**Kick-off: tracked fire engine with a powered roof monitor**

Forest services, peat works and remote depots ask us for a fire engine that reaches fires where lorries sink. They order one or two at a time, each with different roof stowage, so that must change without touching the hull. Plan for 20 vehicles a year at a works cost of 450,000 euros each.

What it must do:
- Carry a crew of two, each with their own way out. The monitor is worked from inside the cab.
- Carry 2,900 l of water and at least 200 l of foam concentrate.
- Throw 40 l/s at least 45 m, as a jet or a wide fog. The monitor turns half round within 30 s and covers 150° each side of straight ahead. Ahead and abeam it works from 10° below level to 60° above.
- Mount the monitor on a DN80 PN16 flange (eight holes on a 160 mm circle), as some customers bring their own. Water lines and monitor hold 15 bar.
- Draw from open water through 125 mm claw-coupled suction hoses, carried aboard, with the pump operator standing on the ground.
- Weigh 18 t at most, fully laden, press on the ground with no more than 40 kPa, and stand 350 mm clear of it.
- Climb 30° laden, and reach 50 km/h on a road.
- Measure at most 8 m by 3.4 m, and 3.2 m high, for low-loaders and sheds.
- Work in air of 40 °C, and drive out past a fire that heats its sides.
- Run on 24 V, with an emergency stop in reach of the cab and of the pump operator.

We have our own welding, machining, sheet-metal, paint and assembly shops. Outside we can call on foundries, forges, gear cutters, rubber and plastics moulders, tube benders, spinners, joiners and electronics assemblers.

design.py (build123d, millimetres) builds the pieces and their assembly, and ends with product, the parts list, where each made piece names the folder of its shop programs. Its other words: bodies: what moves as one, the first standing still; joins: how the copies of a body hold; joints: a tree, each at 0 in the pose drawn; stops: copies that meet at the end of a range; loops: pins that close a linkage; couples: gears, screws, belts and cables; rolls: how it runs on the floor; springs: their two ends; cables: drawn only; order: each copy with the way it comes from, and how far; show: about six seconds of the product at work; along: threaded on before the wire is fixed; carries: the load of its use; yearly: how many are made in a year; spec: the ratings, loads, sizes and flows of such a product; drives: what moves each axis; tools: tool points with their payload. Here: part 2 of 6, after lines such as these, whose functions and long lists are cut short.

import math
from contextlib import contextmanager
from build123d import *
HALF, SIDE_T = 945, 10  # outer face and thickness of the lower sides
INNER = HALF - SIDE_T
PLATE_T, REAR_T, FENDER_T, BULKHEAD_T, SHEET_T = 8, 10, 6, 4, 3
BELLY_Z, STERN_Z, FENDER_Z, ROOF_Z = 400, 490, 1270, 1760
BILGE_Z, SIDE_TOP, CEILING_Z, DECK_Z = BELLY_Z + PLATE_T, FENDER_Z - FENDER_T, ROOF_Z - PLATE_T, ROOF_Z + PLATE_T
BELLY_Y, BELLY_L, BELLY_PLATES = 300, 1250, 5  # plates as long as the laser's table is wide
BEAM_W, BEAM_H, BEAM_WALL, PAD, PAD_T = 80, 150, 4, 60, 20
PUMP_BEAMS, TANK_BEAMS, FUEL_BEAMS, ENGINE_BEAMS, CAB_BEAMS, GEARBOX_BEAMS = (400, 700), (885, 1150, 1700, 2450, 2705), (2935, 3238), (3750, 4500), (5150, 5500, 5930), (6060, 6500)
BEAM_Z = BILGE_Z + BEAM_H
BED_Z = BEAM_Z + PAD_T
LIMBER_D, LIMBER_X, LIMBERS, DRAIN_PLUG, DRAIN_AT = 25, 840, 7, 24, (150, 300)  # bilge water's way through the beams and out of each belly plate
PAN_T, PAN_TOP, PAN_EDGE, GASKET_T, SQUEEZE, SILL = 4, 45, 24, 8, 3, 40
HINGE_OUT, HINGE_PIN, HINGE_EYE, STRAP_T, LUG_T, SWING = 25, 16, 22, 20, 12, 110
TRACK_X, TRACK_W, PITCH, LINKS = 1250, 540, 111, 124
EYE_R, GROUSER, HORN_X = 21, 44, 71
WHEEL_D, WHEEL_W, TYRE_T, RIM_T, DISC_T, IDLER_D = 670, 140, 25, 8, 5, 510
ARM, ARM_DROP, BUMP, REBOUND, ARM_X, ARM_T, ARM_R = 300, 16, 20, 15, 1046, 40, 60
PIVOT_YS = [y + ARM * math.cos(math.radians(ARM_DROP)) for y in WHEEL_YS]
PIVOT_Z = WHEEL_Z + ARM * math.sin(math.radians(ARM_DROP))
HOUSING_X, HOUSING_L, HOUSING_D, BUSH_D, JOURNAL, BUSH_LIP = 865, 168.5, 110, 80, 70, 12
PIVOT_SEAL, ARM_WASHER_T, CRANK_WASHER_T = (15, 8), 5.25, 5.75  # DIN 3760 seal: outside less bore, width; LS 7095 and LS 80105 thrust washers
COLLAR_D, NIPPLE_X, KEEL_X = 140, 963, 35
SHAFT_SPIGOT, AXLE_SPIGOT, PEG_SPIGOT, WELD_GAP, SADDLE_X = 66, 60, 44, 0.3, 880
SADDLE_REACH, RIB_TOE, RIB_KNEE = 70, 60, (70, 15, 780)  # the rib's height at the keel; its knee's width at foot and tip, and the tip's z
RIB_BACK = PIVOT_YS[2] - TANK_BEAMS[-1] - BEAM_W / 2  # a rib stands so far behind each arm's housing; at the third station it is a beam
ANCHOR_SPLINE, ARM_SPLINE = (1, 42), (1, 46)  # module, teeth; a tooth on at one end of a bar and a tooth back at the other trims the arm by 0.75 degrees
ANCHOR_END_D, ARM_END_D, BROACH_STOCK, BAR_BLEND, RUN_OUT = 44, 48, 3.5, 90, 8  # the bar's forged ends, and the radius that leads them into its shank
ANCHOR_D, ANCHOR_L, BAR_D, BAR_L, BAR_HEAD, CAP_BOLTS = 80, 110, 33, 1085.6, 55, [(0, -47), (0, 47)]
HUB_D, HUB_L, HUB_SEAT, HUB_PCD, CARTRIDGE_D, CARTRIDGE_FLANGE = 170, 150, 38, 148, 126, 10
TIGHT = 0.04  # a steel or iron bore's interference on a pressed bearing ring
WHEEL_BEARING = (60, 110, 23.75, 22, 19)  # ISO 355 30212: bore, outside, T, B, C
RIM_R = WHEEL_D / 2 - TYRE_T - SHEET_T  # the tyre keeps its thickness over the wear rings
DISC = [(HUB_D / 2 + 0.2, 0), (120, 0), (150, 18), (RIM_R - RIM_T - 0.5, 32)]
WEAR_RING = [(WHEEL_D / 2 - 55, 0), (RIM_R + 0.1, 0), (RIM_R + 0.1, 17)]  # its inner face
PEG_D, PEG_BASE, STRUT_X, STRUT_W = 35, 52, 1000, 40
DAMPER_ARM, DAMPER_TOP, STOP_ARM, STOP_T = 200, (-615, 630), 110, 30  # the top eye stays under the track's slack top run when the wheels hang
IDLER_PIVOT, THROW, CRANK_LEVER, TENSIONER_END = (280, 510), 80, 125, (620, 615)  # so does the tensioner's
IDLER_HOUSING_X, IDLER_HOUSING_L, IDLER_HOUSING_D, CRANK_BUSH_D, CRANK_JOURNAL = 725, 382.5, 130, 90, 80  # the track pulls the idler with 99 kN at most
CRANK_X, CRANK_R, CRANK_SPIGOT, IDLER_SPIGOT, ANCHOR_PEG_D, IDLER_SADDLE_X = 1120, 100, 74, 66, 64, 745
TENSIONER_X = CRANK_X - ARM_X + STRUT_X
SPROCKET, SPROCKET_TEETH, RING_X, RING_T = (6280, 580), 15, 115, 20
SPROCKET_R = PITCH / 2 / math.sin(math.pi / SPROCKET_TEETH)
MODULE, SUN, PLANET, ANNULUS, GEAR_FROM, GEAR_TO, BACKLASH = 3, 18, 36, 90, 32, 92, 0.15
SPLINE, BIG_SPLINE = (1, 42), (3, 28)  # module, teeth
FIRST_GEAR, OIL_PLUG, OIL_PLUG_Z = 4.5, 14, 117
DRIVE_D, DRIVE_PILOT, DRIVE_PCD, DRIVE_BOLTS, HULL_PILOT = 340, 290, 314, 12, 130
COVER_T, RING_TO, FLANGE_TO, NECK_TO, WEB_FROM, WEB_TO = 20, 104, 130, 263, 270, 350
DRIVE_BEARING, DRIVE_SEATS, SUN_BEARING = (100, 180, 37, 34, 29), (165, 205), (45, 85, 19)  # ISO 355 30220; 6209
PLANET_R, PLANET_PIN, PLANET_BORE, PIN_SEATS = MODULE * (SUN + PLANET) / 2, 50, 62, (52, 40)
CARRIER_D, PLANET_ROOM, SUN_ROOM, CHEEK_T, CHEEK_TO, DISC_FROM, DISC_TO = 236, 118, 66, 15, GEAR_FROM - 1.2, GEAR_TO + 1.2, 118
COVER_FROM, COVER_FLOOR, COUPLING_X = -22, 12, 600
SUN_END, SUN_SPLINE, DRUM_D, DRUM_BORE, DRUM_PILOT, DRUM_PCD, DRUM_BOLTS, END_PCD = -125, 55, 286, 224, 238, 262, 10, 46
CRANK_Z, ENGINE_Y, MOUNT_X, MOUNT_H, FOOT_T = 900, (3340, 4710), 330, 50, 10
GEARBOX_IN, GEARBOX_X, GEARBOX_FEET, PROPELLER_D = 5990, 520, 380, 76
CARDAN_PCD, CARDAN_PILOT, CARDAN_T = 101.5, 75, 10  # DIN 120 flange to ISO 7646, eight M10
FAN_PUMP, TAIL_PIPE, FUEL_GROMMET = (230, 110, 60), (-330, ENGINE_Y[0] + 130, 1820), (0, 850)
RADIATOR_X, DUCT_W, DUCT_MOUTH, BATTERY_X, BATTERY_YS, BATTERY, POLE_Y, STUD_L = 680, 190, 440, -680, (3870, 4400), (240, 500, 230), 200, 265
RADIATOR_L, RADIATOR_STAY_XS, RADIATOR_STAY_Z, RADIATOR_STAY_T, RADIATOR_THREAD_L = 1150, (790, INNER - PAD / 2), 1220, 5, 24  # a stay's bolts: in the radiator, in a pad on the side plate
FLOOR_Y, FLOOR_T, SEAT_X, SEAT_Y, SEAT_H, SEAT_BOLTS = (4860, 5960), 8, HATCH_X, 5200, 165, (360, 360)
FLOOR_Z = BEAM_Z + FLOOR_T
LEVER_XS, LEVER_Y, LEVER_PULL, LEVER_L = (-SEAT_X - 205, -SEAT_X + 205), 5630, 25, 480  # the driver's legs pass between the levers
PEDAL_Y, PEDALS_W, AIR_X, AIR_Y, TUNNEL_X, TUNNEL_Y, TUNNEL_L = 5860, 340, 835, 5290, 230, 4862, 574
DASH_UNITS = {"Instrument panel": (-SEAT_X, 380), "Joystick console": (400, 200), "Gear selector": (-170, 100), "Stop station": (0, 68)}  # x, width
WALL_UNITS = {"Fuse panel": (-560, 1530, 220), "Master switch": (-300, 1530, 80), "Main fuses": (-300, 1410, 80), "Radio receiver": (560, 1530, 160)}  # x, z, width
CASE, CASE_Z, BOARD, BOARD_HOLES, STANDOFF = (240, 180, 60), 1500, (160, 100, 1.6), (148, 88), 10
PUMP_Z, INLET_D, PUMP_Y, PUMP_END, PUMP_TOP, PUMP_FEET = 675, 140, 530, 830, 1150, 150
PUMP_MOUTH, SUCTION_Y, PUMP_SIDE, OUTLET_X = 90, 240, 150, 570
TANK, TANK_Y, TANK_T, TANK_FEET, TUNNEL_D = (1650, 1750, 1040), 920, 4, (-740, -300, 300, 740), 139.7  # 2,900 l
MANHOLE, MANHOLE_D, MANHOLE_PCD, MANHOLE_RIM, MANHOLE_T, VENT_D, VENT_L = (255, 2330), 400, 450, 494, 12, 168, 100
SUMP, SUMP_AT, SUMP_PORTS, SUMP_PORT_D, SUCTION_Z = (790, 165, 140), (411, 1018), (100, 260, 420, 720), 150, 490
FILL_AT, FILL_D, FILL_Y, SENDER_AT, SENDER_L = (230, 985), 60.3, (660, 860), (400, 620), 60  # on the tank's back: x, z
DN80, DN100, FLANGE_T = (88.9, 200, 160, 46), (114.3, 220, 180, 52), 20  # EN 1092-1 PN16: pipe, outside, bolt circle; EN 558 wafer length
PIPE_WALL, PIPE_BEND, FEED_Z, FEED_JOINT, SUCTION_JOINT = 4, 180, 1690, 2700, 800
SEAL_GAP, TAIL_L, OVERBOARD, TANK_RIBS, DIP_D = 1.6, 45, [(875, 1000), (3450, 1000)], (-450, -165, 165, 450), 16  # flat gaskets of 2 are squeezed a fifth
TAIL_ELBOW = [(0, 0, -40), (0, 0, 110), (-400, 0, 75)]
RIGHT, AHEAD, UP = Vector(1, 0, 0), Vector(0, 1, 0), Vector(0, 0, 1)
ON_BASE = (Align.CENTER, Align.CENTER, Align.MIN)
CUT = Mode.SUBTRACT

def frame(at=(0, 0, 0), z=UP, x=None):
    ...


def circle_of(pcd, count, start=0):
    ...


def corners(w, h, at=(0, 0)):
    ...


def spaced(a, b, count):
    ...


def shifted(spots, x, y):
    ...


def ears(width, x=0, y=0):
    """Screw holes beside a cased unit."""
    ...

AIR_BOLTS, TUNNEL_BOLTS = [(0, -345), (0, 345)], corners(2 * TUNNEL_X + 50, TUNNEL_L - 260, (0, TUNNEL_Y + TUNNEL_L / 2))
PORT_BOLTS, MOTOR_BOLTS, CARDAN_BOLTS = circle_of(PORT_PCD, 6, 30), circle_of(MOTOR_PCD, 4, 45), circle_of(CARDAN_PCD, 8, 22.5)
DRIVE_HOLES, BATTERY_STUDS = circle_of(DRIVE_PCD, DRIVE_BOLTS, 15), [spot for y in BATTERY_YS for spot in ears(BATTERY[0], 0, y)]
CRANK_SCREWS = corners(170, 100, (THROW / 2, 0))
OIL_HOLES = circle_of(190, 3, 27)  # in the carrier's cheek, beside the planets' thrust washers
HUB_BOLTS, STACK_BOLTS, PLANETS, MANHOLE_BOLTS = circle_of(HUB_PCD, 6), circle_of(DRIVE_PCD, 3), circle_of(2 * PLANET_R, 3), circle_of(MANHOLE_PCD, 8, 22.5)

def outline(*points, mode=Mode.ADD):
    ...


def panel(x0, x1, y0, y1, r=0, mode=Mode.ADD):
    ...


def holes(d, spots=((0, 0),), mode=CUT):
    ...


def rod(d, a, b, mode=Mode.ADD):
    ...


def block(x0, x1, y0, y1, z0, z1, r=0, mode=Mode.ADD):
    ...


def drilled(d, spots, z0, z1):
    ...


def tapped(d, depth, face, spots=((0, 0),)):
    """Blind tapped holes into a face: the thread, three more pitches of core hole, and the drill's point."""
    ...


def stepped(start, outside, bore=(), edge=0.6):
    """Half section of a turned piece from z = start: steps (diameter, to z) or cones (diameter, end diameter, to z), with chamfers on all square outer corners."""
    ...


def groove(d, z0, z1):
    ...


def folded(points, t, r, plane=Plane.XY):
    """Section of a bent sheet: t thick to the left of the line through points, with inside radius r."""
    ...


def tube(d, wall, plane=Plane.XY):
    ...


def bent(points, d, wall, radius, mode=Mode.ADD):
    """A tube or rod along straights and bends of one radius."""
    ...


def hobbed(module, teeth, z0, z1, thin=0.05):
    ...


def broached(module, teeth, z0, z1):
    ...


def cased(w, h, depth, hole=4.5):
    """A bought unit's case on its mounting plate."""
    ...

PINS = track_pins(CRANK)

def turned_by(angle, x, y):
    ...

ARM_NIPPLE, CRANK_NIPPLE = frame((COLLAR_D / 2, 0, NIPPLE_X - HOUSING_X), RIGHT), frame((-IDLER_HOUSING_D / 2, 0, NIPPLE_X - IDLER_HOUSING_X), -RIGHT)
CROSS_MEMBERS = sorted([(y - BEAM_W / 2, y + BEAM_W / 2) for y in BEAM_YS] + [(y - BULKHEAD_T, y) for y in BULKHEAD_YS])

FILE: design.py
def grease_way(face, wall):
    with Locations(face):
        drilled(6, [(0, 0)], -9, 0)
        drilled(5, [(0, 0)], -wall - 1, 0)


def lipped_bush(bore, seat):
    """Its lip takes the arm's thrust and holds a shaft seal."""
    revolve(stepped(-BUSH_LIP, [(seat + 20, 0), (seat + 0.1, 55)], [(bore + PIVOT_SEAL[0], PIVOT_SEAL[1] + 0.5 - BUSH_LIP), (bore, 55)], 1), Axis.Z)


def keel_bay(y):
    """The beams or bulkheads behind and ahead of a station."""
    return max(member for member in CROSS_MEMBERS if member[0] < y), min(member for member in CROSS_MEMBERS if member[0] > y)


def keel_outline(y):
    """Leads the torque of a station's two bars into them."""
    behind, ahead = keel_bay(y)
    panel(behind[1] + WELD_GAP / 2, ahead[0] - WELD_GAP / 2, BILGE_Z, BEAM_Z - 10)
    holes(ANCHOR_D + WELD_GAP, [(y, PIVOT_Z)])


def make_arm_housing():
    with BuildPart() as arm_housing:
        revolve(stepped(0, [(HOUSING_D, HALF - HOUSING_X), (COLLAR_D, 106), (COLLAR_D, HOUSING_D, 125), (HOUSING_D, HOUSING_L)], [(BUSH_D, 60), (74, HOUSING_L - 60), (BUSH_D, HOUSING_L)], 1), Axis.Z)
        grease_way(ARM_NIPPLE, 33)
    return arm_housing.part


def make_crank_housing():
    with BuildPart() as crank_housing:
        revolve(stepped(0, [(IDLER_HOUSING_D, IDLER_HOUSING_L)], [(CRANK_BUSH_D, 60), (84, IDLER_HOUSING_L - 60), (CRANK_BUSH_D, IDLER_HOUSING_L)], 1), Axis.Z)
        grease_way(CRANK_NIPPLE, 23)
    return crank_housing.part


def make_arm_bush():
    with BuildPart() as arm_bush:
        lipped_bush(JOURNAL, BUSH_D)
    return arm_bush.part


def make_crank_bush():
    with BuildPart() as crank_bush:
        lipped_bush(CRANK_JOURNAL, CRANK_BUSH_D)
    return crank_bush.part


def make_housing_saddle():
    with BuildPart() as housing_saddle:
        with BuildSketch():
            panel(WELD_GAP / 2 - RIB_BACK, SADDLE_REACH, BILGE_Z - PIVOT_Z, SADDLE_REACH)
            holes(HOUSING_D + WELD_GAP)
        extrude(amount=SIDE_T)
    return housing_saddle.part


def make_housing_rib():
    with BuildPart() as housing_rib:
        keel, side, (foot, tip, top) = KEEL_X + PLATE_T + WELD_GAP / 2, INNER - WELD_GAP / 2, RIB_KNEE
        throat = (side - foot, PIVOT_Z + SADDLE_REACH)
        with BuildSketch() as blank:  # leads the overhung wheel's moment from side plate and saddle to the keel; its knee backs the bump stop
            outline((keel, BILGE_Z), (side, BILGE_Z), (side, top), (side - tip, top), throat, (keel, BILGE_Z + RIB_TOE))
            fillet(blank.vertices().sort_by_distance(throat)[0], 25)
            holes(LIMBER_D, [(x, BILGE_Z + PLATE_T + LIMBER_D / 2) for x in spaced(-LIMBER_X, LIMBER_X, LIMBERS) if x > keel])
        extrude(amount=PLATE_T)
    return housing_rib.part


def make_first_keel_plate():
    with BuildPart() as first_keel_plate:
        with BuildSketch():
            keel_outline(PIVOT_YS[0])
        extrude(amount=PLATE_T)
    return first_keel_plate.part


def make_second_keel_plate():
    with BuildPart() as second_keel_plate:
        with BuildSketch():
            keel_outline(PIVOT_YS[1])
        extrude(amount=PLATE_T)
    return second_keel_plate.part


def make_third_keel_plate():
    with BuildPart() as third_keel_plate:
        with BuildSketch():
            keel_outline(PIVOT_YS[2])
        extrude(amount=PLATE_T)
    return third_keel_plate.part


def make_fourth_keel_plate():
    with BuildPart() as fourth_keel_plate:
        with BuildSketch():
            keel_outline(PIVOT_YS[3])
        extrude(amount=PLATE_T)
    return fourth_keel_plate.part


def make_fifth_keel_plate():
    with BuildPart() as fifth_keel_plate:
        with BuildSketch():
            keel_outline(PIVOT_YS[4])
        extrude(amount=PLATE_T)
    return fifth_keel_plate.part


def make_sixth_keel_plate():
    with BuildPart() as sixth_keel_plate:
        with BuildSketch():
            keel_outline(PIVOT_YS[5])
        extrude(amount=PLATE_T)
    return sixth_keel_plate.part


def make_seventh_keel_plate():
    with BuildPart() as seventh_keel_plate:
        with BuildSketch():
            keel_outline(PIVOT_YS[6])
        extrude(amount=PLATE_T)
    return seventh_keel_plate.part


def make_idler_saddle():
    with BuildPart() as idler_saddle:
        with BuildSketch():
            outline((0, STERN_Z + PLATE_T), (BELLY_Y, BILGE_Z), (PUMP_BEAMS[1], BILGE_Z), (PUMP_BEAMS[1], 710), (0, 710))  # it backs a tow hook too
            for y in PUMP_BEAMS:
                panel(y - (BEAM_W + WELD_GAP) / 2, y + (BEAM_W + WELD_GAP) / 2, BELLY_Z, BEAM_Z, mode=CUT)
            holes(IDLER_HOUSING_D + WELD_GAP, [IDLER_PIVOT])
            holes(ANCHOR_PEG_D + WELD_GAP, [TENSIONER_END])
        extrude(amount=SIDE_T)
    return idler_saddle.part


def make_bar_anchor():
    with BuildPart() as bar_anchor:
        revolve(stepped(-ANCHOR_L / 2, [(ANCHOR_D, ANCHOR_L / 2)], [(ANCHOR_END_D - BROACH_STOCK - 2, ANCHOR_L / 2)]), Axis.Z)
        broached(*ANCHOR_SPLINE, -ANCHOR_L / 2, ANCHOR_L / 2)
    return bar_anchor.part


def bar_neck(end_d):
    """How far from that end of a torsion bar its plain shank begins."""
    return BAR_HEAD + math.sqrt(BAR_BLEND ** 2 - (BAR_BLEND - (end_d - BAR_D) / 2) ** 2)


def bar_forging(stock=0):
    """A torsion bar before its splines are cut; stock is left all round for grinding."""
    inner, outer, r = (ANCHOR_END_D / 2 + stock, BAR_HEAD), (ARM_END_D / 2 + stock, BAR_L - BAR_HEAD), BAR_D / 2 + stock
    with BuildPart() as forging:
        with BuildSketch(Plane.XZ):
            with BuildLine():
                Polyline(inner, (inner[0], 0), (0, 0), (0, BAR_L), (outer[0], BAR_L), outer)
                shank = Line((r, bar_neck(ANCHOR_END_D)), (r, BAR_L - bar_neck(ARM_END_D)))  # 850 MPa of shear on the bump stop
                TangentArc(shank @ 0, inner, tangent=(0, -1))
                TangentArc(shank @ 1, outer, tangent=(0, 1))
            make_face()
        revolve(axis=Axis.Z)
        with BuildSketch(Plane.YZ):  # the ends keep the dies' draft
            side, fall = ARM_END_D, ARM_END_D * math.tan(math.radians(5))
            outline((-side, fall), (0, 0), (side, fall), (side, BAR_L - fall), (0, BAR_L), (-side, BAR_L - fall))
        extrude(amount=ARM_END_D, both=True, mode=Mode.INTERSECT)
    return forging.part


def make_torsion_bar():
    with BuildPart() as torsion_bar:
        add(bar_forging())
        hobbed(*ANCHOR_SPLINE, 0, BAR_HEAD + RUN_OUT)
        hobbed(*ARM_SPLINE, BAR_L - BAR_HEAD - RUN_OUT, BAR_L)
    return torsion_bar.part


def pivot_journal(d, spigot, clip_d, length, bore=()):
    """z = 0 is the arm's inner face; the cone at the end takes the weld. The play allows for the bushes closing when pressed."""
    clip = -length - BUSH_LIP
    revolve(stepped(clip - 10, [(d - 0.2, 0), (spigot, ARM_T - 12), (spigot, spigot - 12, ARM_T - 2)], bore, 0.8), Axis.Z)
    groove(clip_d, clip - 2.75, clip - 0.1)  # DIN 471


def wheel_axle(arm_x, spigot):
    root, back = arm_x - TRACK_X, HUB_SEAT + WHEEL_BEARING[2]
    revolve(stepped(root + 2, [(spigot, root + ARM_T), (80, -back - 2), (74, -back), (WHEEL_BEARING[0] - 0.02, back - 4), (55, HUB_L / 2 + 2)], edge=1), Axis.Z)
    groove(52, back - 4, back)  # relief of the M55 x 2 thread


def make_arm_shaft():
    with BuildPart() as arm_shaft:
        pivot_journal(JOURNAL, SHAFT_SPIGOT, 67, ARM_X - HOUSING_X + ARM_WASHER_T, [(ARM_END_D + 2, -15), (ARM_END_D - BROACH_STOCK - 2, ARM_T - 2)])
        broached(*ARM_SPLINE, -15, ARM_T)
    return arm_shaft.part


def make_crank_shaft():
    with BuildPart() as crank_shaft:
        pivot_journal(CRANK_JOURNAL, CRANK_SPIGOT, 76.5, CRANK_X - IDLER_HOUSING_X + CRANK_WASHER_T)
    return crank_shaft.part


def make_swing_arm():
    with BuildPart() as swing_arm:
        with BuildSketch():
            SlotCenterPoint((ARM / 2, 0), (ARM, 0), 2 * ARM_R)  # welded up from plate, as a forging die doesn't pay
            holes(SHAFT_SPIGOT + 0.1)
            holes(AXLE_SPIGOT + 0.1, [(ARM, 0)])
            holes(PEG_SPIGOT + 0.1, [(DAMPER_ARM, 0)])
            holes(8, CAP_BOLTS)
        extrude(amount=ARM_T)
    return swing_arm.part


def make_idler_crank():
    with BuildPart() as idler_crank:
        with BuildSketch():
            SlotCenterPoint((THROW / 2, 0), (THROW - 20, 0), 2 * CRANK_R)
            SlotCenterPoint((-CRANK_LEVER / 2, 0), (0, 0), 84)
            holes(CRANK_SPIGOT + 0.1)
            holes(IDLER_SPIGOT + 0.1, [(THROW, 0)])
            holes(PEG_SPIGOT + 0.1, [(-CRANK_LEVER, 0)])
            holes(6.6, CRANK_SCREWS)  # they hold it on the mill
        extrude(amount=ARM_T)
    return idler_crank.part


def make_bar_cap():
    with BuildPart() as bar_cap:
        with BuildSketch():
            Circle(ARM_R)
            holes(9, CAP_BOLTS)
        extrude(amount=5)
    return bar_cap.part


def make_stub_axle():
    with BuildPart() as stub_axle:
        wheel_axle(ARM_X, AXLE_SPIGOT)
    return stub_axle.part


def make_idler_axle():
    with BuildPart() as idler_axle:
        wheel_axle(CRANK_X, IDLER_SPIGOT)
    return idler_axle.part


def hub_body():
    """The discs are welded to it; the bearing seats are in a cartridge that is bolted in afterwards."""
    revolve(stepped(-HUB_L / 2, [(HUB_D, HUB_L / 2)], [(CARTRIDGE_D + 0.4, HUB_L / 2)], 1), Axis.Z)  # the play allows for the welds' shrinkage
    tapped(10, 25, Pos(0, 0, HUB_L / 2), HUB_BOLTS)


def strut_peg(base, spigot, shank=None):
    """A shouldered pin for a damper's or tensioner's eye."""
    root = [(shank, base - 0.2)] if shank else [(PEG_SPIGOT, 0), (PEG_BASE, base - 0.2)]
    revolve(stepped(-spigot, [*root, (PEG_D - 0.1, base + STRUT_W + 0.2)], edge=1), Axis.Z)
    tapped(12, 20, Pos(0, 0, base + STRUT_W + 0.2))


def make_wheel_hub():
    with BuildPart() as wheel_hub:
        hub_body()
    return wheel_hub.part


def make_idler_hub():
    with BuildPart() as idler_hub:
        hub_body()
    return idler_hub.part


def make_bearing_cartridge():
    with BuildPart() as bearing_cartridge:
        seat, top = WHEEL_BEARING[1] - TIGHT, HUB_L / 2 + CARTRIDGE_FLANGE
        revolve(stepped(-HUB_L / 2, [(CARTRIDGE_D, HUB_L / 2), (HUB_D, top)], [(seat, -HUB_SEAT), (100, HUB_SEAT), (seat, top)], 1), Axis.Z)
        drilled(11, HUB_BOLTS, HUB_L / 2, top)
    return bearing_cartridge.part


def make_hub_cap():
    with BuildPart() as hub_cap:
        revolve(stepped(-5, [(WHEEL_BEARING[1] - 0.15, 0), (HUB_D, 8), (104, 20), (104, 80, 28)], [(90, 16), (0, 28)], 1), Axis.Z)
        drilled(11, HUB_BOLTS, 0, 8)
    return hub_cap.part


def make_wheel_disc():
    with BuildPart() as wheel_disc:
        revolve(folded(DISC[::-1], DISC_T, 20, Plane.XZ), Axis.Z)
    return wheel_disc.part


def make_wheel_rim():
    with BuildPart() as wheel_rim:
        extrude(tube(2 * RIM_R, RIM_T), WHEEL_W / 2 - 3 * SHEET_T, both=True)
    return wheel_rim.part


def make_wear_ring():
    with BuildPart() as wear_ring:
        revolve(folded(WEAR_RING[::-1], SHEET_T, 2 * SHEET_T, Plane.XZ), Axis.Z)  # keeps the track's guide horns off the aluminium rim
    return wear_ring.part


def make_tyre():
    with BuildPart() as tyre:
        edge, (ring_r, leg) = WHEEL_W / 2, WEAR_RING[-1]
        over, land = 2 * (ring_r + SHEET_T), edge - SHEET_T - leg
        revolve(stepped(-edge, [(WHEEL_D - 20, WHEEL_D, 8 - edge), (WHEEL_D, edge - 8), (WHEEL_D, WHEEL_D - 20, edge)], [(over, -land), (2 * RIM_R, land), (over, edge)], 0), Axis.Z)
    return tyre.part


def make_idler_disc():
    with BuildPart() as idler_disc:
        with BuildSketch():
            Circle(IDLER_D / 2 - RIM_T - 0.1)
            holes(HUB_D + WELD_GAP)
            holes(105, circle_of(325, 6))
        extrude(amount=FENDER_T)
    return idler_disc.part


def make_idler_rim():
    with BuildPart() as idler_rim:
        extrude(tube(IDLER_D, RIM_T), WHEEL_W / 2, both=True)
    return idler_rim.part


def make_hull_peg():
    with BuildPart() as hull_peg:
        strut_peg(STRUT_X - STRUT_W / 2 - HALF, SIDE_T)
    return hull_peg.part


def make_tensioner_peg():
    with BuildPart() as tensioner_peg:
        strut_peg(TENSIONER_X - STRUT_W / 2 - HALF, HALF - IDLER_SADDLE_X + 8, ANCHOR_PEG_D)
    return tensioner_peg.part


def make_arm_peg():
    with BuildPart() as arm_peg:
        strut_peg(ARM_X - STRUT_X - STRUT_W / 2, ARM_T - 2)
    return arm_peg.part


def make_bump_stop():
    with BuildPart() as bump_stop:
        with BuildSketch():
            reach = ARM_X + ARM_T - HALF
            outline((0, 0), (reach, 0), (reach, 25), (25, 115), (25, 220), (0, 220))  # the track's top run passes over the slope
        extrude(amount=STOP_T)
    return bump_stop.part


# ---------------------------------------------------------------- final drive and sprocket: z outward from the hull's side
OIL_PORTS = [frame((0, s * DRIVE_D / 2, OIL_PLUG_Z), AHEAD * s, RIGHT) for s in (-1, 1)]


def make_drive_cover():
    with BuildPart() as drive_cover:
        seat = COVER_FLOOR - SUN_BEARING[2]
        revolve(stepped(COVER_FROM, [(HULL_PILOT, 0), (DRIVE_D, COVER_T), (DRIVE_PILOT - 0.12, COVER_T + 4)],
                        [(62, COVER_FROM + 9), (54, seat - 2), (76, seat), (SUN_BEARING[1] - 0.015, COVER_FLOOR), (CARRIER_D + 8, COVER_T + 4)]), Axis.Z)  # seat M7; the carrier shuts the sun in
        drilled(13, DRIVE_HOLES, 0, COVER_T)
        drilled(10, STACK_BOLTS, 0, COVER_T)
    return drive_cover.part


def make_ring_gear():
    with BuildPart() as ring_gear:
        revolve(stepped(COVER_T, [(DRIVE_D, RING_TO)], [(DRIVE_PILOT, GEAR_FROM), (260, GEAR_TO), (DRIVE_PILOT, RING_TO)]), Axis.Z)
        drilled(13, DRIVE_HOLES, COVER_T, RING_TO)
        drilled(11, [turned_by(-360 / DRIVE_BOLTS, *spot) for spot in STACK_BOLTS], COVER_T, RING_TO)
        broached(MODULE, ANNULUS, GEAR_FROM, GEAR_TO)
    return ring_gear.part


def make_sun_shaft():
    with BuildPart() as sun_shaft:
        revolve(stepped(SUN_END, [(44, COVER_FROM - 10), (45.01, COVER_FLOOR), (MODULE * (SUN + 2), GEAR_TO)]), Axis.Z)
        groove(39, SUN_END + SUN_SPLINE, SUN_END + SUN_SPLINE + 22)  # room for the hob
        hobbed(MODULE, SUN, COVER_FLOOR, GEAR_TO, BACKLASH)
        hobbed(*SPLINE, SUN_END, SUN_END + SUN_SPLINE)
    return sun_shaft.part


def make_planet_gear():
    with BuildPart() as planet_gear:
        revolve(stepped(GEAR_FROM, [(MODULE * (PLANET + 2), GEAR_TO)], [(PLANET_BORE - TIGHT, GEAR_TO)]), Axis.Z)
        hobbed(MODULE, PLANET, GEAR_FROM, GEAR_TO, BACKLASH)
    return planet_gear.part


def make_planet_pin():
    with BuildPart() as planet_pin:
        revolve(stepped(CHEEK_TO - CHEEK_T, [(PIN_SEATS[0] + TIGHT, CHEEK_TO), (PLANET_PIN - 0.04, DISC_FROM), (PIN_SEATS[1] + TIGHT, DISC_TO + 6)]), Axis.Z)  # pressed into cheek and disc
        groove(37.5, DISC_TO, DISC_TO + 1.85)  # DIN 471
    return planet_pin.part


def make_planet_carrier():
    with BuildPart() as planet_carrier:
        revolve(stepped(CHEEK_TO, [(CARRIER_D, DISC_TO), (114, DRIVE_SEATS[0] - DRIVE_BEARING[2]), (DRIVE_BEARING[0] + 0.01, WEB_FROM - 20), (90, WEB_TO - 2)], edge=1), Axis.Z)
        with BuildSketch(Plane.XY.offset(CHEEK_TO)):  # three posts stay between the planets and carry the cheek
            Circle(SUN_ROOM / 2)
            with PolarLocations(PLANET_R + PLANET_ROOM / 2, len(PLANETS)):
                SlotCenterToCenter(PLANET_ROOM, PLANET_ROOM)
        extrude(amount=DISC_FROM - CHEEK_TO, mode=CUT)
        groove(76, WEB_FROM - 20, WEB_FROM + 4)  # room for the hob
        hobbed(*BIG_SPLINE, WEB_FROM + 4, WEB_TO - 2)
        drilled(PIN_SEATS[1], PLANETS, DISC_FROM, DISC_TO)
        tapped(16, 28, Pos(0, 0, WEB_TO - 2), circle_of(END_PCD, 3))
    return planet_carrier.part


def make_carrier_cheek():
    with BuildPart() as carrier_cheek:
        with BuildSketch():
            Circle(CARRIER_D / 2)
            holes(SUN_ROOM)
            holes(PIN_SEATS[0], PLANETS)
            holes(7, OIL_HOLES)
        extrude(amount=CHEEK_T)
    return carrier_cheek.part


def make_cone_spacer():
    with BuildPart() as cone_spacer:
        recess = DRIVE_BEARING[2] - DRIVE_BEARING[3]  # it leads the end bolts' force from cone to cone; its length is faced to suit, for 0.05 of end play
        revolve(stepped(DRIVE_SEATS[0] - recess, [(120, DRIVE_SEATS[1] + recess)], [(DRIVE_BEARING[0] + 0.2, DRIVE_SEATS[1] + recess)]), Axis.Z)
    return cone_spacer.part


def make_drive_housing():
    with BuildPart() as drive_housing:
        revolve(stepped(RING_TO - 4, [(DRIVE_PILOT - 0.12, RING_TO), (DRIVE_D, FLANGE_TO), (290, 214, 156), (214, NECK_TO)],
                        [(250, 126), (DRIVE_BEARING[1] - TIGHT, DRIVE_SEATS[0]), (166, DRIVE_SEATS[1]), (DRIVE_BEARING[1] - TIGHT, NECK_TO)], 1), Axis.Z)
        drilled(12, DRIVE_HOLES, RING_TO, FLANGE_TO)
        drilled(11, STACK_BOLTS, RING_TO, FLANGE_TO)
        with Locations(*OIL_PORTS):  # filler and drain
            drilled(OIL_PLUG, [(0, 0)], -14, 0)
            drilled(12.5, [(0, 0)], -48, 0)
    return drive_housing.part


def make_seal_sleeve():
    with BuildPart() as seal_sleeve:
        back = DRIVE_SEATS[1] + DRIVE_BEARING[2]
        revolve(stepped(back, [(122, back + 3), (150, NECK_TO + 1), (130, WEB_FROM)], [(DRIVE_BEARING[0] + 0.06, WEB_FROM)], 1), Axis.Z)
    return seal_sleeve.part


def make_sprocket_hub():
    with BuildPart() as sprocket_hub:
        revolve(stepped(WEB_FROM, [(DRUM_BORE - 0.1, WEB_TO)], [(74, WEB_TO)], 1), Axis.Z)
        broached(*BIG_SPLINE, WEB_FROM, WEB_TO)
    return sprocket_hub.part


def make_sprocket_drum():
    with BuildPart() as sprocket_drum:
        near, far = TRACK_X - HALF - RING_X, TRACK_X - HALF + RING_X
        revolve(stepped(near - 10, [(DRUM_PILOT, near), (DRUM_D, far), (DRUM_PILOT, far + 10)], [(DRUM_BORE, far + 10)], 1), Axis.Z)
        for face in (frame((0, 0, near), -UP, RIGHT), Pos(0, 0, far)):
            tapped(12, 23, face, circle_of(DRUM_PCD, DRUM_BOLTS))
    return sprocket_drum.part


def make_sprocket_ring():
    with BuildPart() as sprocket_ring:
        with BuildSketch():
            Circle(SPROCKET_R + 14)
            with PolarLocations(SPROCKET_R, SPROCKET_TEETH):
                Circle(EYE_R + 0.1, mode=CUT)
                outline((-8, -19), (30, -42), (30, 42), (-8, 19), mode=CUT)
            holes(DRUM_PILOT + WELD_GAP)
            holes(13, circle_of(DRUM_PCD, DRUM_BOLTS))
        extrude(amount=RING_T)
    return sprocket_ring.part


def make_sprocket_end_plate():
    with BuildPart() as sprocket_end_plate:
        with BuildSketch():
            Circle(65)
            holes(17.5, circle_of(END_PCD, 3))
        extrude(amount=15)
    return sprocket_end_plate.part


def track_link():
    """One shoe with its pin: x across, y along the run, z toward the wheels."""
    wing, window = TRACK_W / 2, RING_X + RING_T / 2
    zigzag = [(8 - wing, 0), (-185, -15), (-window, 15), (-62, -15), (0, 15), (62, -15), (window, 15), (185, -15), (wing - 8, 0)]
    with BuildPart() as link:
        with BuildSketch(Plane.XY.offset(-5)):
            outline((-wing, -16), (-200, -38), (-176, -38), (-176, -33), (176, -33), (176, -38), (200, -38), (wing, -16), (wing, 16), (200, 33), (-200, 33), (-wing, 16))
        extrude(amount=8)
        with BuildSketch():
            outline(*[(x, y - 7) for x, y in zigzag], *[(x, y + 7) for x, y in zigzag[::-1]])
        extrude(amount=-GROUSER)
        block(-HORN_X, HORN_X, -33, 33, 0, EYE_R)  # wheel path
        for s, spans in ((1, [(-175, -100), (-35, 35), (100, 175)]), (-1, [(-99, -36), (36, 99)])):
            for x0, x1 in spans:
                with BuildSketch(Plane.YZ.offset(x0)):
                    with Locations((s * PITCH / 2, 0)):
                        RegularPolygon(EYE_R, 8, rotation=22.5)
                    panel(s * 34 - 6, s * 34 + 6, -5, 3)
                extrude(amount=x1 - x0)
        with BuildSketch(Plane.YZ.offset(HORN_X), Plane.YZ.offset(-HORN_X - 14)):
            outline((-26, 0), (26, 0), (8, 85), (-8, 85))  # guide horns
        extrude(amount=14)
        for x in (-window, window):
            block(x - 13, x + 13, -40, 36, -26, 26, mode=CUT)  # windows for the sprocket's teeth
        block(-184, 184, PITCH / 2 - 8, PITCH / 2 + 8, -8, 8)  # pin
        block(-100, 100, -PITCH / 2 - 11, 11 - PITCH / 2, -11, 11, mode=CUT)
    return link.part


def make_track():
    link = Solid(track_link().solid().wrapped)
    return Compound([frame((0, (a[0] + b[0]) / 2, (a[1] + b[1]) / 2), (0, a[1] - b[1], b[0] - a[0]), RIGHT) * link for a, b in zip(PINS, PINS[1:])])


# ---------------------------------------------------------------- bought bearings, seals and struts
def plain_ring(bore, outside, width, edge=0.6):
    revolve(stepped(0, [(outside, width)], [(bore, width)], edge), Axis.Z)


def raceway(bore, outside, width, play=0):
    land, rise = bore + 0.45 * (outside - bore) + play, 0.25 * (outside - bore)
    return [(land, 0.25 * width), (land, land + rise, width / 2), (land + rise, land, 0.75 * width), (land, width)]


def outer_ring(bore, outside, width):
    revolve(stepped(0, [(outside, width)], raceway(bore, outside, width, 0.06)), Axis.Z)


def inner_ring(bore, outside, width):
    """With the envelope of its balls."""
    revolve(stepped(0, raceway(bore, outside, width), [(bore, width)]), Axis.Z)


def taper_cup(bore, outside, total, cone, cup):
    rise = outside - bore
    revolve(stepped(0, [(outside, cup)], [(outside - 0.36 * rise, outside - 0.16 * rise, cup)], 1), Axis.Z)


def taper_cone(bore, outside, total, cone, cup):
    """The inner ring with the envelope of its rollers."""
    race = lambda z: outside - (0.36 - 0.2 * z / cup) * (outside - bore) - 0.06
    revolve(stepped(total - cone, [(race(total - cone), race(cup), cup), (bore + 0.4 * (outside - bore), total)], [(bore, total)], 1), Axis.Z)


def lip_seal(bore, outside, width):
    revolve(stepped(0, [(outside, width)], [(bore + 3, bore, width / 2), (bore, width / 2 + 1), (outside - 5, width)], 0.5), Axis.Z)


def strut_eye():
    """A strut runs along z from its eye, whose pin lies along x."""
    rod(60, (-STRUT_W / 2, 0, 0), (STRUT_W / 2, 0, 0))
    rod(PEG_D, (-STRUT_W, 0, 0), (STRUT_W, 0, 0), CUT)


def make_wheel_bearing_cup():
    with BuildPart() as wheel_bearing_cup:
        taper_cup(*WHEEL_BEARING)
    return wheel_bearing_cup.part


def make_wheel_bearing_cone():
    with BuildPart() as wheel_bearing_cone:
        taper_cone(*WHEEL_BEARING)
    return wheel_bearing_cone.part


def make_drive_bearing_cup():
    with BuildPart() as drive_bearing_cup:
        taper_cup(*DRIVE_BEARING)
    return drive_bearing_cup.part


def make_drive_bearing_cone():
    with BuildPart() as drive_bearing_cone:
        taper_cone(*DRIVE_BEARING)
    return drive_bearing_cone.part


def make_sun_bearing_outer_ring():
    with BuildPart() as sun_bearing_outer_ring:
        outer_ring(*SUN_BEARING)
    return sun_bearing_outer_ring.part


def make_sun_bearing_inner_ring():
    with BuildPart() as sun_bearing_inner_ring:
        inner_ring(*SUN_BEARING)
    return sun_bearing_inner_ring.part


def make_planet_bearing():
    with BuildPart() as planet_bearing:
        plain_ring(PLANET_PIN, PLANET_BORE, GEAR_TO - GEAR_FROM)
    return planet_bearing.part


def make_planet_washer():
    with BuildPart() as planet_washer:
        plain_ring(PLANET_PIN, 70, 1, 0)
    return planet_washer.part


def make_thrust_washer(bore, t):
    with BuildPart() as thrust_washer:
        plain_ring(bore, bore + 25, t, 0)
    return thrust_washer.part


def make_pivot_seal(bore):
    with BuildPart() as pivot_seal:
        lip_seal(bore - 0.2, bore + PIVOT_SEAL[0], PIVOT_SEAL[1])
    return pivot_seal.part


def make_hub_seal():
    with BuildPart() as hub_seal:
        lip_seal(80, 110, 10)
    return hub_seal.part


def make_drive_seal():
    with BuildPart() as drive_seal:
        lip_seal(150, 180, 15)
    return drive_seal.part


def make_sun_seal():
    with BuildPart() as sun_seal:
        lip_seal(45, 62, 8)
    return sun_seal.part


def make_screw_plug(d, length, key):
    with BuildPart() as screw_plug:
        revolve(stepped(-length, [(d, 0)]), Axis.Z)
        with BuildSketch():
            RegularPolygon(key / 2, 6, major_radius=False)
        extrude(amount=-length / 2, mode=CUT)
    return screw_plug.part


def make_grease_nipple():
    with BuildPart() as grease_nipple:
        revolve(stepped(-5.5, [(6, 3), (4.5, 6.5), (6.5, 8), (6.5, 4, 10.5)], edge=0), Axis.Z)
        with BuildSketch():
            RegularPolygon(3.5, 6, major_radius=False)
        extrude(amount=3)
    return grease_nipple.part


def make_axle_nut():
    with BuildPart() as axle_nut:
        plain_ring(55, 75, 11)
        with PolarLocations(37.5, 4):
            Box(6, 7, 22, mode=CUT)
    return axle_nut.part


def make_damper_body():
    with BuildPart() as damper_body:
        revolve(stepped(20, [(30, 40), (62, 300)], [(0, 142), (50, 290), (24, 300)]), Axis.Z)
        strut_eye()
    return damper_body.part


def make_damper_rod():
    with BuildPart() as damper_rod:
        revolve(stepped(20, [(23.9, 250), (49.9, 278)]), Axis.Z)
        strut_eye()
    return damper_rod.part


def make_tensioner_sleeve():
    with BuildPart() as tensioner_sleeve:
        revolve(stepped(20, [(30, 40), (48, 220)], [(0, 60), (30, 220)]), Axis.Z)
        with BuildSketch(Plane.XY.offset(185)):
            RegularPolygon(27.5, 6, major_radius=False)
            holes(40)
        extrude(amount=30)
        strut_eye()
    return tensioner_sleeve.part


def make_tensioner_screw():
    with BuildPart() as tensioner_screw:
        revolve(stepped(20, [(29.9, 240)]), Axis.Z)
        strut_eye()
    return tensioner_screw.part


# ---------------------------------------------------------------- power plant: bought units, y along the vehicle
def drive_flange():
    """DIN 120 companion flange, its face on z = 0."""
    revolve(stepped(-90, [(59.9, -16), (120, 0), (CARDAN_PILOT - 0.02, 2)]), Axis.Z)
    drilled(10, CARDAN_BOLTS, -16, 0)


def cardan(length, tube_d):
    yoke = [(120, CARDAN_T), (56, 45), (56, 74, 60), (74, 110), (74, tube_d, 125)]
    revolve(stepped(0, [*yoke, (tube_d, length - 125), (tube_d, 74, length - 110), (74, length - 60), (74, 56, length - 45), (56, length - CARDAN_T), (120, length)]), Axis.Z)
    for z in (85, length - 85):
        rod(30, (-44, 0, z), (44, 0, z))
        rod(30, (0, -44, z), (0, 44, z))
    for z in (0, length - CARDAN_T):
        drilled(10.1, CARDAN_BOLTS, z, z + CARDAN_T)
    for z in (0, length - 2.5):
        drilled(CARDAN_PILOT, [(0, 0)], z, z + 2.5)


ENGINE_L = ENGINE_Y[1] - ENGINE_Y[0]
ENGINE_FEET = [(s * MOUNT_X, y - ENGINE_Y[0]) for s in (-1, 1) for y in ENGINE_BEAMS]

def make_engine():
    with BuildPart() as engine:
        foot = BED_Z + MOUNT_H - CRANK_Z
        block(-210, 210, 170, 1080, -150, 230, 20)  # crankcase
        block(-165, 165, 230, 1020, -325, -120, 35)  # sump
        block(-120, 120, 30, 190, -315, 160, 25)  # take-off gearbox
        block(-70, 70, 380, 900, 200, 400, 15)  # injection pump
        rod(560, (0, 1060, 0), (0, 1110, 0))
        with Locations(frame((0, 1110, 0), AHEAD)):
            Cone(270, 130, 230, align=ON_BASE)  # clutch housing
        for s in (-1, 1):
            with Locations(Rot(0, s * 45, 0)):
                block(-115, 115, 240, 1030, 100, 480, 12)  # cylinder bank
                block(-95, 95, 260, 1010, 440, 590, 45)  # rocker cover
            rod(76, (s * 425, 290, 180), (s * 425, 1000, 180))  # exhaust manifold
            for y in spaced(350, 920, 4):
                rod(54, (s * 425, y, 180), (s * 340, y, 250))
            rod(84, (s * 195, 300, 410), (s * 195, 980, 410))  # inlet manifold
        for x, y in ENGINE_FEET:
            block(x - 95, x + 95, y - 45, y + 45, foot, foot + FOOT_T)
            block(0.75 * x - 12, 0.75 * x + 12, y - 90, y + 40, foot + 2, -60)
            block(0.67 * x - 30, 0.67 * x + 30, y - 120, y + 30, -110, -62)
        rod(160, (-285, 470, -20), (-285, 700, -20))  # generator
        rod(120, (-265, 760, -30), (-265, 1030, -30))  # starter
        rod(90, (100, *FAN_PUMP[1:]), FAN_PUMP)  # gear pump for the fans
        rod(200, (-60, 130, 330), (60, 130, 330))  # turbocharger
        rod(90, (0, 130, 150), (0, 130, 500))
        rod(100, (0, 780, 390), (0, 780, 520))
        drilled(13, ENGINE_FEET, foot, foot + FOOT_T)
        rod(60, (0, ENGINE_L - 90, 0), (0, ENGINE_L, 0), CUT)
        rod(60, (0, 0, PUMP_Z - CRANK_Z), (0, 90, PUMP_Z - CRANK_Z), CUT)
    return engine.part


def make_air_cleaner():
    with BuildPart() as air_cleaner:
        revolve(stepped(0, [(340, 170), (356, 185), (340, 120, 220)]), Axis.Z)
    return air_cleaner.part


def make_silencer():
    with BuildPart() as silencer:
        rod(200, (-420, 0, 125), (330, 0, 125))
        rod(90, (0, 0, 0), (0, 0, 60))
        rod(90, (-330, 0, 150), (-330, 0, 420))
        rod(84, (-330, 0, 230), (-330, 0, 420), CUT)
    return silencer.part


def make_tail_elbow():
    with BuildPart() as tail_elbow:
        bent(TAIL_ELBOW, 94, 2, 95)  # its mouth looks outboard and a little down, away from spray and intake
        revolve(stepped(-35, [(104, -10)], [(92, -10)]), Axis.Z)
    return tail_elbow.part


def make_engine_output():
    with BuildPart() as engine_output:
        drive_flange()
    return engine_output.part


def make_take_off_output():
    with BuildPart() as take_off_output:
        drive_flange()
    return take_off_output.part


def make_engine_mount():
    with BuildPart() as engine_mount:
        revolve(stepped(-18, [(12, 0), (90, MOUNT_H)], [(0, MOUNT_H - 20), (12, MOUNT_H)]), Axis.Z)
    return engine_mount.part


def make_gearbox():
    with BuildPart() as gearbox:
        foot = BED_Z - SPROCKET[1]
        feet = [(s * GEARBOX_FEET, y - SPROCKET[0]) for s in (-1, 1) for y in GEARBOX_BEAMS]
        nose, high = GEARBOX_IN - SPROCKET[0], CRANK_Z - SPROCKET[1]
        rod(300, (-GEARBOX_X, 0, 0), (GEARBOX_X, 0, 0))  # steering sets
        block(-320, 320, -190, 155, 10, 420, 50)
        rod(390, (0, -50, high), (0, 50, high))  # bevel case
        rod(190, (0, nose + 25, high), (0, -100, high))  # bevel input
        for s in (-1, 1):
            block(s * GEARBOX_FEET - 40, s * GEARBOX_FEET + 40, -250, 250, foot, foot + FOOT_T)
        drilled(13, feet, foot, foot + FOOT_T)
        rod(80, (-GEARBOX_X, 0, 0), (GEARBOX_X, 0, 0), CUT)
        rod(286, (-30, 0, 0), (30, 0, 0), CUT)
        rod(60, (0, nose, high), (0, 0, high), CUT)
        rod(366, (0, -14, high), (0, 14, high), CUT)
    return gearbox.part


def make_gearbox_input():
    with BuildPart() as gearbox_input:
        drive_flange()
        middle = GEARBOX_IN - SPROCKET[0]
        revolve(stepped(middle - 10, [(358, middle + 10), (59.9, -80)]), Axis.Z)
    return gearbox_input.part


def make_gearbox_output():
    with BuildPart() as gearbox_output:
        stub = COUPLING_X - GEARBOX_X
        revolve(stepped(0.5 - GEARBOX_X, [(280, 25 - GEARBOX_X), (79.9, 2), (290, 70), (60, stub - 0.3), (44, stub + SUN_SPLINE)]), Axis.Z)  # brake drum and splined stub
        hobbed(*SPLINE, stub - 0.3, stub + SUN_SPLINE)
    return gearbox_output.part


def make_gear_coupling():
    with BuildPart() as gear_coupling:
        length = HALF + SUN_END + SUN_SPLINE - COUPLING_X  # its two crowned joints take up the welded hull's misalignment; drawn in one
        revolve(stepped(0, [(70, 10), (95, 55), (125, 80), (80, length - 80), (125, length - 55), (95, length - 10), (70, length)]), Axis.Z)
        broached(*SPLINE, 0, SUN_SPLINE + 0.3)
        broached(*SPLINE, length - SUN_SPLINE - 0.3, length)
    return gear_coupling.part


def make_propeller_shaft():
    with BuildPart() as propeller_shaft:
        cardan(GEARBOX_IN - ENGINE_Y[1], PROPELLER_D)
    return propeller_shaft.part


def make_pump_shaft():
    with BuildPart() as pump_shaft:
        cardan(ENGINE_Y[0] - PUMP_END, 114)  # it would whirl at 3,500 rpm; the pump runs at 2,700
    return pump_shaft.part


RADIATOR_ENDS = [frame((RADIATOR_STAY_XS[0] - RADIATOR_X, s * RADIATOR_L / 2, RADIATOR_STAY_Z - BED_Z), AHEAD * s, RIGHT) for s in (-1, 1)]
RADIATOR_STAY_BOLTS = [(x - RADIATOR_STAY_XS[0], 0) for x in RADIATOR_STAY_XS]


def make_radiator():
    with BuildPart() as radiator:
        feet = [(0, y - sum(ENGINE_BEAMS) / 2) for y in ENGINE_BEAMS]
        top = ROOF_Z - 3 - BED_Z
        for wall, mode in ((0, Mode.ADD), (3, CUT)):  # the duct widens toward the deck's slots
            side, mouth = wall - DUCT_W, wall + 30 - DUCT_MOUTH
            with BuildSketch(Plane.XZ):
                outline((side, 250 + wall), (30 - wall, 250 + wall), (30 - wall, top), (mouth, top), (mouth, top - 55 + wall), (side, top - 355 + wall))
            extrude(amount=RADIATOR_L / 2 - wall, both=True, mode=mode)
        block(30, 140, -RADIATOR_L / 2, RADIATOR_L / 2, 250, 1100)
        for y in (-280, 280):
            rod(520, (-90, y, 680), (30, y, 680))
            rod(496, (-90, y, 680), (20, y, 680), CUT)
            rod(150, (-80, y, 680), (25, y, 680))
            with Locations(frame((-40, y, 680), RIGHT)):
                with PolarLocations(150, 9):
                    Box(180, 70, 4, rotation=(30, 0, 0))
        for _, y in feet:
            block(-40, 130, y - 30, y + 30, 0, FOOT_T)
            block(50, 120, y - 25, y + 25, FOOT_T, 260)
        drilled(13, feet, 0, FOOT_T)
        for end in RADIATOR_ENDS:
            tapped(12, RADIATOR_THREAD_L, end)
    return radiator.part


def make_radiator_stay():
    with BuildPart() as radiator_stay:
        with BuildSketch():
            panel(-20, RADIATOR_STAY_BOLTS[1][0] + 20, -20, 20, 8)  # keeps the radiator from rocking on its feet
            holes(14, RADIATOR_STAY_BOLTS)
        extrude(amount=RADIATOR_STAY_T)
    return radiator_stay.part


def make_battery():
    with BuildPart() as battery:
        block(-BATTERY[0] / 2, BATTERY[0] / 2, -BATTERY[1] / 2, BATTERY[1] / 2, 0, BATTERY[2], 6)
        for y in (-POLE_Y, POLE_Y):
            rod(18, (0, y, BATTERY[2]), (0, y, BATTERY[2] + 20))
    return battery.part


def make_battery_fuse():
    with BuildPart() as battery_fuse:
        block(-20, 20, -20, 20, 2, 50, 3)
        drilled(18, [(0, 0)], 0, 20)
    return battery_fuse.part


def make_battery_frame():
    with BuildPart() as battery_frame:
        with BuildSketch():
            RectangleRounded(BATTERY[0] + 21, BATTERY[1] + 21, 12)
            RectangleRounded(BATTERY[0] + 0.6, BATTERY[1] + 0.6, 4, mode=CUT)
        extrude(amount=FOOT_T)
    return battery_frame.part


def make_battery_tray():
    with BuildPart() as battery_tray:
        with BuildSketch():
            panel(-150, 195, BATTERY_YS[0] - 270, BATTERY_YS[1] + 270, 15)
            holes(13, [(170, y) for y in ENGINE_BEAMS])
            holes(8, BATTERY_STUDS)
        extrude(amount=FOOT_T)
    return battery_tray.part


def make_battery_clamp():
    with BuildPart() as battery_clamp:
        with BuildSketch():
            RectangleRounded(BATTERY[0] + 60, 40, 8)
            holes(9, ears(BATTERY[0]))
        extrude(amount=FOOT_T)
    return battery_clamp.part


# ---------------------------------------------------------------- cab
def make_cab_floor():
    with BuildPart() as cab_floor:
        with BuildSketch():
            panel(10 - INNER, INNER - 10, *FLOOR_Y)
            with Locations(*[(s * INNER, y) for s in (-1, 1) for y in PIVOT_YS[-2:]]):
                RectangleRounded(380, 130, 30, mode=CUT)  # hand holes over the arms' circlips
                with Locations((0, -RIB_BACK - PLATE_T / 2)):
                    RectangleRounded(2 * RIB_KNEE[0] + 10, 3 * PLATE_T, 5, mode=CUT)  # notches for the ribs' knees
            holes(8, TUNNEL_BOLTS + shifted(TUNNEL_BOLTS, 0, TUNNEL_L) + [spot for s in (-1, 1) for spot in corners(*SEAT_BOLTS, (s * SEAT_X, SEAT_Y)) + shifted(AIR_BOLTS, s * AIR_X, AIR_Y)])
            holes(6, ears(PEDALS_W, -SEAT_X, PEDAL_Y))
        extrude(amount=FLOOR_T)
    return cab_floor.part


def make_shaft_guard():
    with BuildPart() as shaft_guard:
        high = CRANK_Z + 155 - FLOOR_Z
        extrude(folded([(-TUNNEL_X - 45, 0), (-TUNNEL_X, 0), (0, high), (TUNNEL_X, 0), (TUNNEL_X + 45, 0)], SHEET_T, 6), TUNNEL_L)
        for x, y in TUNNEL_BOLTS:
            rod(9, (x, 0, y - TUNNEL_Y), (x, SHEET_T, y - TUNNEL_Y), CUT)
    return shaft_guard.part


def make_dash():
    with BuildPart() as dash:
        extrude(folded([(60, 100), (0, 100), (0, -100)], BULKHEAD_T, 6), INNER - 0.1, both=True)
        for x, width in DASH_UNITS.values():
            for across, _ in ears(width, x):
                rod(4, (0, 0, across), (BULKHEAD_T, 0, across), CUT)
    return dash.part


def make_lever_foot():
    with BuildPart() as lever_foot:
        with BuildSketch():
            heel = [turned_by(-LEVER_PULL, x, -PAN_TOP) for x in (-45, -25)]  # toe and heel meet the floor at the ends of the pull
            outline((25, -PAN_TOP), (45, -PAN_TOP), (20, 30), (20, 110), (-20, 110), (-20, 30), *heel, (0, -30))
            holes(HINGE_PIN + 0.5, [(0, 0), (0, 80)])
        extrude(amount=STRAP_T)
    return lever_foot.part


def make_steering_lever():
    with BuildPart() as steering_lever:
        Cylinder(11, LEVER_L, align=ON_BASE)
    return steering_lever.part


def make_lever_grip():
    with BuildPart() as lever_grip:
        revolve(stepped(-105, [(32, 5)], [(21.4, 0), (0, 5)], 2), Axis.Z)
    return lever_grip.part


def make_seat():
    with BuildPart() as seat:
        block(-200, 200, -200, 200, 0, FOOT_T)
        block(-120, 120, -120, 120, FOOT_T, SEAT_H - 100)
        block(-220, 220, -220, 240, SEAT_H - 110, SEAT_H, 35)  # 1,030 under the deck
        block(-220, 220, -280, -180, SEAT_H - 50, SEAT_H + 520, 35)
        drilled(9, corners(*SEAT_BOLTS), 0, FOOT_T)
    return seat.part


def make_pedal_unit():
    with BuildPart() as pedal_unit:
        cased(PEDALS_W, 120, 40, 6.6)
        with Locations(*[Pos(x, -20, 30) * Rot(-30, 0, 0) for x in spaced(40 - PEDALS_W / 2, PEDALS_W / 2 - 40, 3)]):
            block(-35, 35, -6, 6, 0, 170, 4)
    return pedal_unit.part


def make_air_reservoir():
    with BuildPart() as air_reservoir:
        with Locations(frame((0, 0, 105), AHEAD)):
            Cylinder(90, 620)
        fillet(air_reservoir.edges().filter_by(GeomType.CIRCLE), 50)
        block(-25, 25, -365, 365, 0, FOOT_T)
        block(-20, 20, -220, 220, FOOT_T, 25)
        drilled(9, AIR_BOLTS, 0, FOOT_T)
    return air_reservoir.part


def make_instrument_panel():
    with BuildPart() as instrument_panel:
        cased(DASH_UNITS["Instrument panel"][1], 180, 60)
        for x in spaced(-135, 135, 4):
            rod(76, (x, 35, 60), (x, 35, 68))
            rod(16, (x, -50, 60), (x, -50, 80))
    return instrument_panel.part


def make_joystick_console():
    with BuildPart() as joystick_console:
        cased(DASH_UNITS["Joystick console"][1], 80, 160)
        rod(14, (0, 40, 100), (0, 90, 100))
        rod(36, (0, 90, 100), (0, 170, 100))
    return joystick_console.part


def make_gear_selector():
    with BuildPart() as gear_selector:
        cased(DASH_UNITS["Gear selector"][1], 80, 160)
        rod(12, (0, 40, 110), (0, 120, 110))
        with Locations((0, 130, 110)):
            Sphere(20)
    return gear_selector.part


def make_stop_station():
    with BuildPart() as stop_station:
        cased(DASH_UNITS["Stop station"][1], 68, 53)
        revolve(stepped(53, [(28, 72), (40, 86)], edge=2), Axis.Z)
    return stop_station.part


def make_fuse_panel():
    with BuildPart() as fuse_panel:
        cased(WALL_UNITS["Fuse panel"][2], 150, 45)
    return fuse_panel.part


def make_master_switch():
    with BuildPart() as master_switch:
        cased(WALL_UNITS["Master switch"][2], 80, 40)
        block(-30, 30, -6, 6, 38, 62, 3)
    return master_switch.part


def make_main_fuses():
    with BuildPart() as main_fuses:
        cased(WALL_UNITS["Main fuses"][2], 60, 40)
    return main_fuses.part


def make_radio_receiver():
    with BuildPart() as radio_receiver:
        cased(WALL_UNITS["Radio receiver"][2], 120, 45)
    return radio_receiver.part


def make_driver_base():
    with BuildPart() as driver_base:
        with BuildSketch():
            RectangleRounded(CASE[0] + 60, CASE[1], 5)
            holes(4.5, ears(CASE[0]))
            holes(3, corners(*BOARD_HOLES))
        extrude(amount=SHEET_T)
    return driver_base.part


def make_driver_cover():
    with BuildPart() as driver_cover:
        w, high = CASE[0] / 2, CASE[2]
        extrude(folded([(-w - 30, 0), (4 - w, 0), (20 - w, high), (w - 20, high), (w - 4, 0), (w + 30, 0)], 2, 3), CASE[1] / 2, both=True)
        for x, _ in ears(CASE[0]):
            rod(4.5, (x, 0, 0), (x, 2, 0), CUT)
    return driver_cover.part


def make_driver_board():
    with BuildPart() as driver_board:
        with BuildSketch():
            Rectangle(*BOARD[:2])
            holes(3.2, corners(*BOARD_HOLES))
        extrude(amount=BOARD[2])
    return driver_board.part


def make_standoff():
    with BuildPart() as standoff:
        with BuildSketch():
            RegularPolygon(2.75, 6, major_radius=False)
        extrude(amount=STANDOFF)
        rod(3, (0, 0, -3), (0, 0, 0))
        drilled(3, [(0, 0)], STANDOFF - 7, STANDOFF)
    return standoff.part


def make_grommet(bore, hole, t):
    with BuildPart() as grommet:
        rim = 2 * hole - bore
        revolve(stepped(-3, [(rim, 0), (hole, t), (rim, t + 3)], [(bore, t + 3)]), Axis.Z)
    return grommet.part


def make_cable_gland():
    with BuildPart() as cable_gland:
        revolve(stepped(-6, [(16, 0), (17.5, 17), (17.5, 13, 21)], [(9, 21)]), Axis.Z)
        with BuildSketch(Plane.XY, Plane.XY.offset(9)):
            RegularPolygon(9, 6, major_radius=False)
            holes(12)
        extrude(amount=5)
    return cable_gland.part


# ---------------------------------------------------------------- tanks, pump and pipes
def tank_quarter():
    """A quarter of the shell's section, from the middle of the tank; z along the tank."""
    extrude(folded([(TANK[0] / 2, 0), (TANK[0] / 2, TANK[2] / 2), (0, TANK[2] / 2)], TANK_T, 8), TANK[1] / 2 - TANK_T, both=True)


def pipe_flange(pipe, outside, pcd, _):
    Circle(outside / 2)
    holes(pipe + WELD_GAP)
    holes(18, circle_of(pcd, 8, 22.5))


def wafer_valve(pipe, outside, pcd, length):
    """Its actuator stands toward +y; the disc is drawn open and in one with the body"""
    plain_ring(pipe - 2 * PIPE_WALL, pcd - 20, length)
    block(-3, 3, -pipe / 2, pipe / 2, 2, length - 2)
    rod(32, (0, pipe / 2, length / 2), (0, outside / 2 + 40, length / 2))
    block(-55, 55, outside / 2 + 30, outside / 2 + 150, length / 2 - 50, length / 2 + 50, 12)


def grip_coupling(pipe):
    revolve(stepped(-45, [(pipe + 22, 45)], [(pipe, 45)], 2), Axis.Z)
    for z in (-22, 22):
        rod(20, (pipe / 2 + 16, -35, z), (pipe / 2 + 16, 35, z))


def mitred_pipe(length):
    """DN100, its far end cut at 45 degrees and longer toward +x."""
    extrude(tube(DN100[0], PIPE_WALL), length + DN100[0])
    split(bisect_by=Plane((0, 0, length), z_dir=(-1, 0, 1)), keep=Keep.BOTTOM)


TANK_MIDDLE = Vector(0, TANK_Y + TANK[1] / 2, BED_Z + TANK[2] / 2)
TUNNEL_UP = PUMP_Z - TANK_MIDDLE.Z
INLET_THREADS = (SEAL_GAP - 30 - PUMP_MOUTH - REAR_T, 2 - PUMP_MOUTH - REAR_T), (14, 42 - SEAL_GAP)  # aft from the outside of the rear plate
PUMP_PORTS = (frame((0, PUMP_Y, PUMP_TOP - PUMP_Z), UP, -AHEAD), frame((PUMP_SIDE, SUCTION_Y, 0), RIGHT, AHEAD), frame((0, PUMP_MOUTH, 0), -AHEAD, RIGHT))


def make_tank_shell():
    with BuildPart() as tank_shell:
        tank_quarter()
    return tank_shell.part


def make_manhole_shell():
    with BuildPart() as manhole_shell:
        tank_quarter()
        along = TANK_MIDDLE.Y - MANHOLE[1]
        rod(MANHOLE_D, (MANHOLE[0], 0, along), (MANHOLE[0], TANK[2], along), CUT)
    return manhole_shell.part


def make_sump_shell():
    with BuildPart() as sump_shell:
        tank_quarter()
        along = SUMP_AT[1] - TANK_MIDDLE.Y
        for d, x in [(DN100[0] + WELD_GAP, OUTLET_X)] + [(SUMP_PORT_D, x) for x in SUMP_PORTS]:  # the floor round the suction leg keeps a vortex from its mouth
            rod(d, (x, 0, along), (x, TANK[2], along), CUT)
    return sump_shell.part


def make_sump_trough():
    with BuildPart() as sump_trough:
        length, half, deep = SUMP[0], SUMP[1] / 2, SUMP[2]
        extrude(folded([(-half, 0), (-half, -deep), (half, -deep), (half, 0)], TANK_T, 8), length / 2, both=True)
    return sump_trough.part


def make_sump_end():
    with BuildPart() as sump_end:
        with BuildSketch():
            panel(-SUMP[1] / 2, SUMP[1] / 2, -SUMP[2], 0)
        extrude(amount=TANK_T)
    return sump_end.part


def make_tank_front():
    with BuildPart() as tank_front:
        with BuildSketch():
            RectangleRounded(TANK[0], TANK[2], 12)
            holes(TUNNEL_D + WELD_GAP, [(0, TUNNEL_UP)])
        extrude(amount=TANK_T)
    return tank_front.part


def make_tank_back():
    with BuildPart() as tank_back:
        with BuildSketch():
            RectangleRounded(TANK[0], TANK[2], 12)
            holes(TUNNEL_D + WELD_GAP, [(0, TUNNEL_UP)])
            holes(DN100[0] + WELD_GAP, [(OUTLET_X, TUNNEL_UP)])
            holes(FILL_D + WELD_GAP, shifted([FILL_AT], 0, -TANK_MIDDLE.Z))
            holes(14, shifted([SENDER_AT], 0, -TANK_MIDDLE.Z))
        extrude(amount=TANK_T)
    return tank_back.part


def make_tank_baffle():
    with BuildPart() as tank_baffle:
        with BuildSketch():
            RectangleRounded(TANK[0] - 2 * TANK_T - 0.2, TANK[2] - 2 * TANK_T - 0.2, 150)
            holes(TUNNEL_D + WELD_GAP, [(0, TUNNEL_UP)])
            holes(450, [(-420, 0), (420, 0)])
        extrude(amount=SHEET_T)
    return tank_baffle.part


def make_tank_rib():
    with BuildPart() as tank_rib:
        with BuildSketch():
            end = TANK[2] / 2 - 15
            outline((0, -end), (30, -end), (80, 150 - end), (80, end - 150), (30, end), (0, end))
        extrude(amount=TANK_T)
    return tank_rib.part


def make_shaft_tunnel():
    with BuildPart() as shaft_tunnel:
        extrude(tube(TUNNEL_D, 3), TANK[1] + 20)
    return shaft_tunnel.part


def make_tank_outlet():
    with BuildPart() as tank_outlet:
        mitred_pipe(SUMP_AT[1] - SUCTION_JOINT - 2)
    return tank_outlet.part


def make_suction_leg():
    with BuildPart() as suction_leg:
        mitred_pipe(PUMP_Z - SUCTION_Z)  # its mouth lies in the sump, 90 under the tank's floor
    return suction_leg.part


def make_fill_stub():
    with BuildPart() as fill_stub:
        extrude(tube(FILL_D, 3), TANK_Y + 10 - FILL_Y[1])
    return fill_stub.part


def make_sender_boss():
    with BuildPart() as sender_boss:
        with BuildSketch():
            Circle(20)
            holes(12)
        extrude(amount=FOOT_T)
    return sender_boss.part
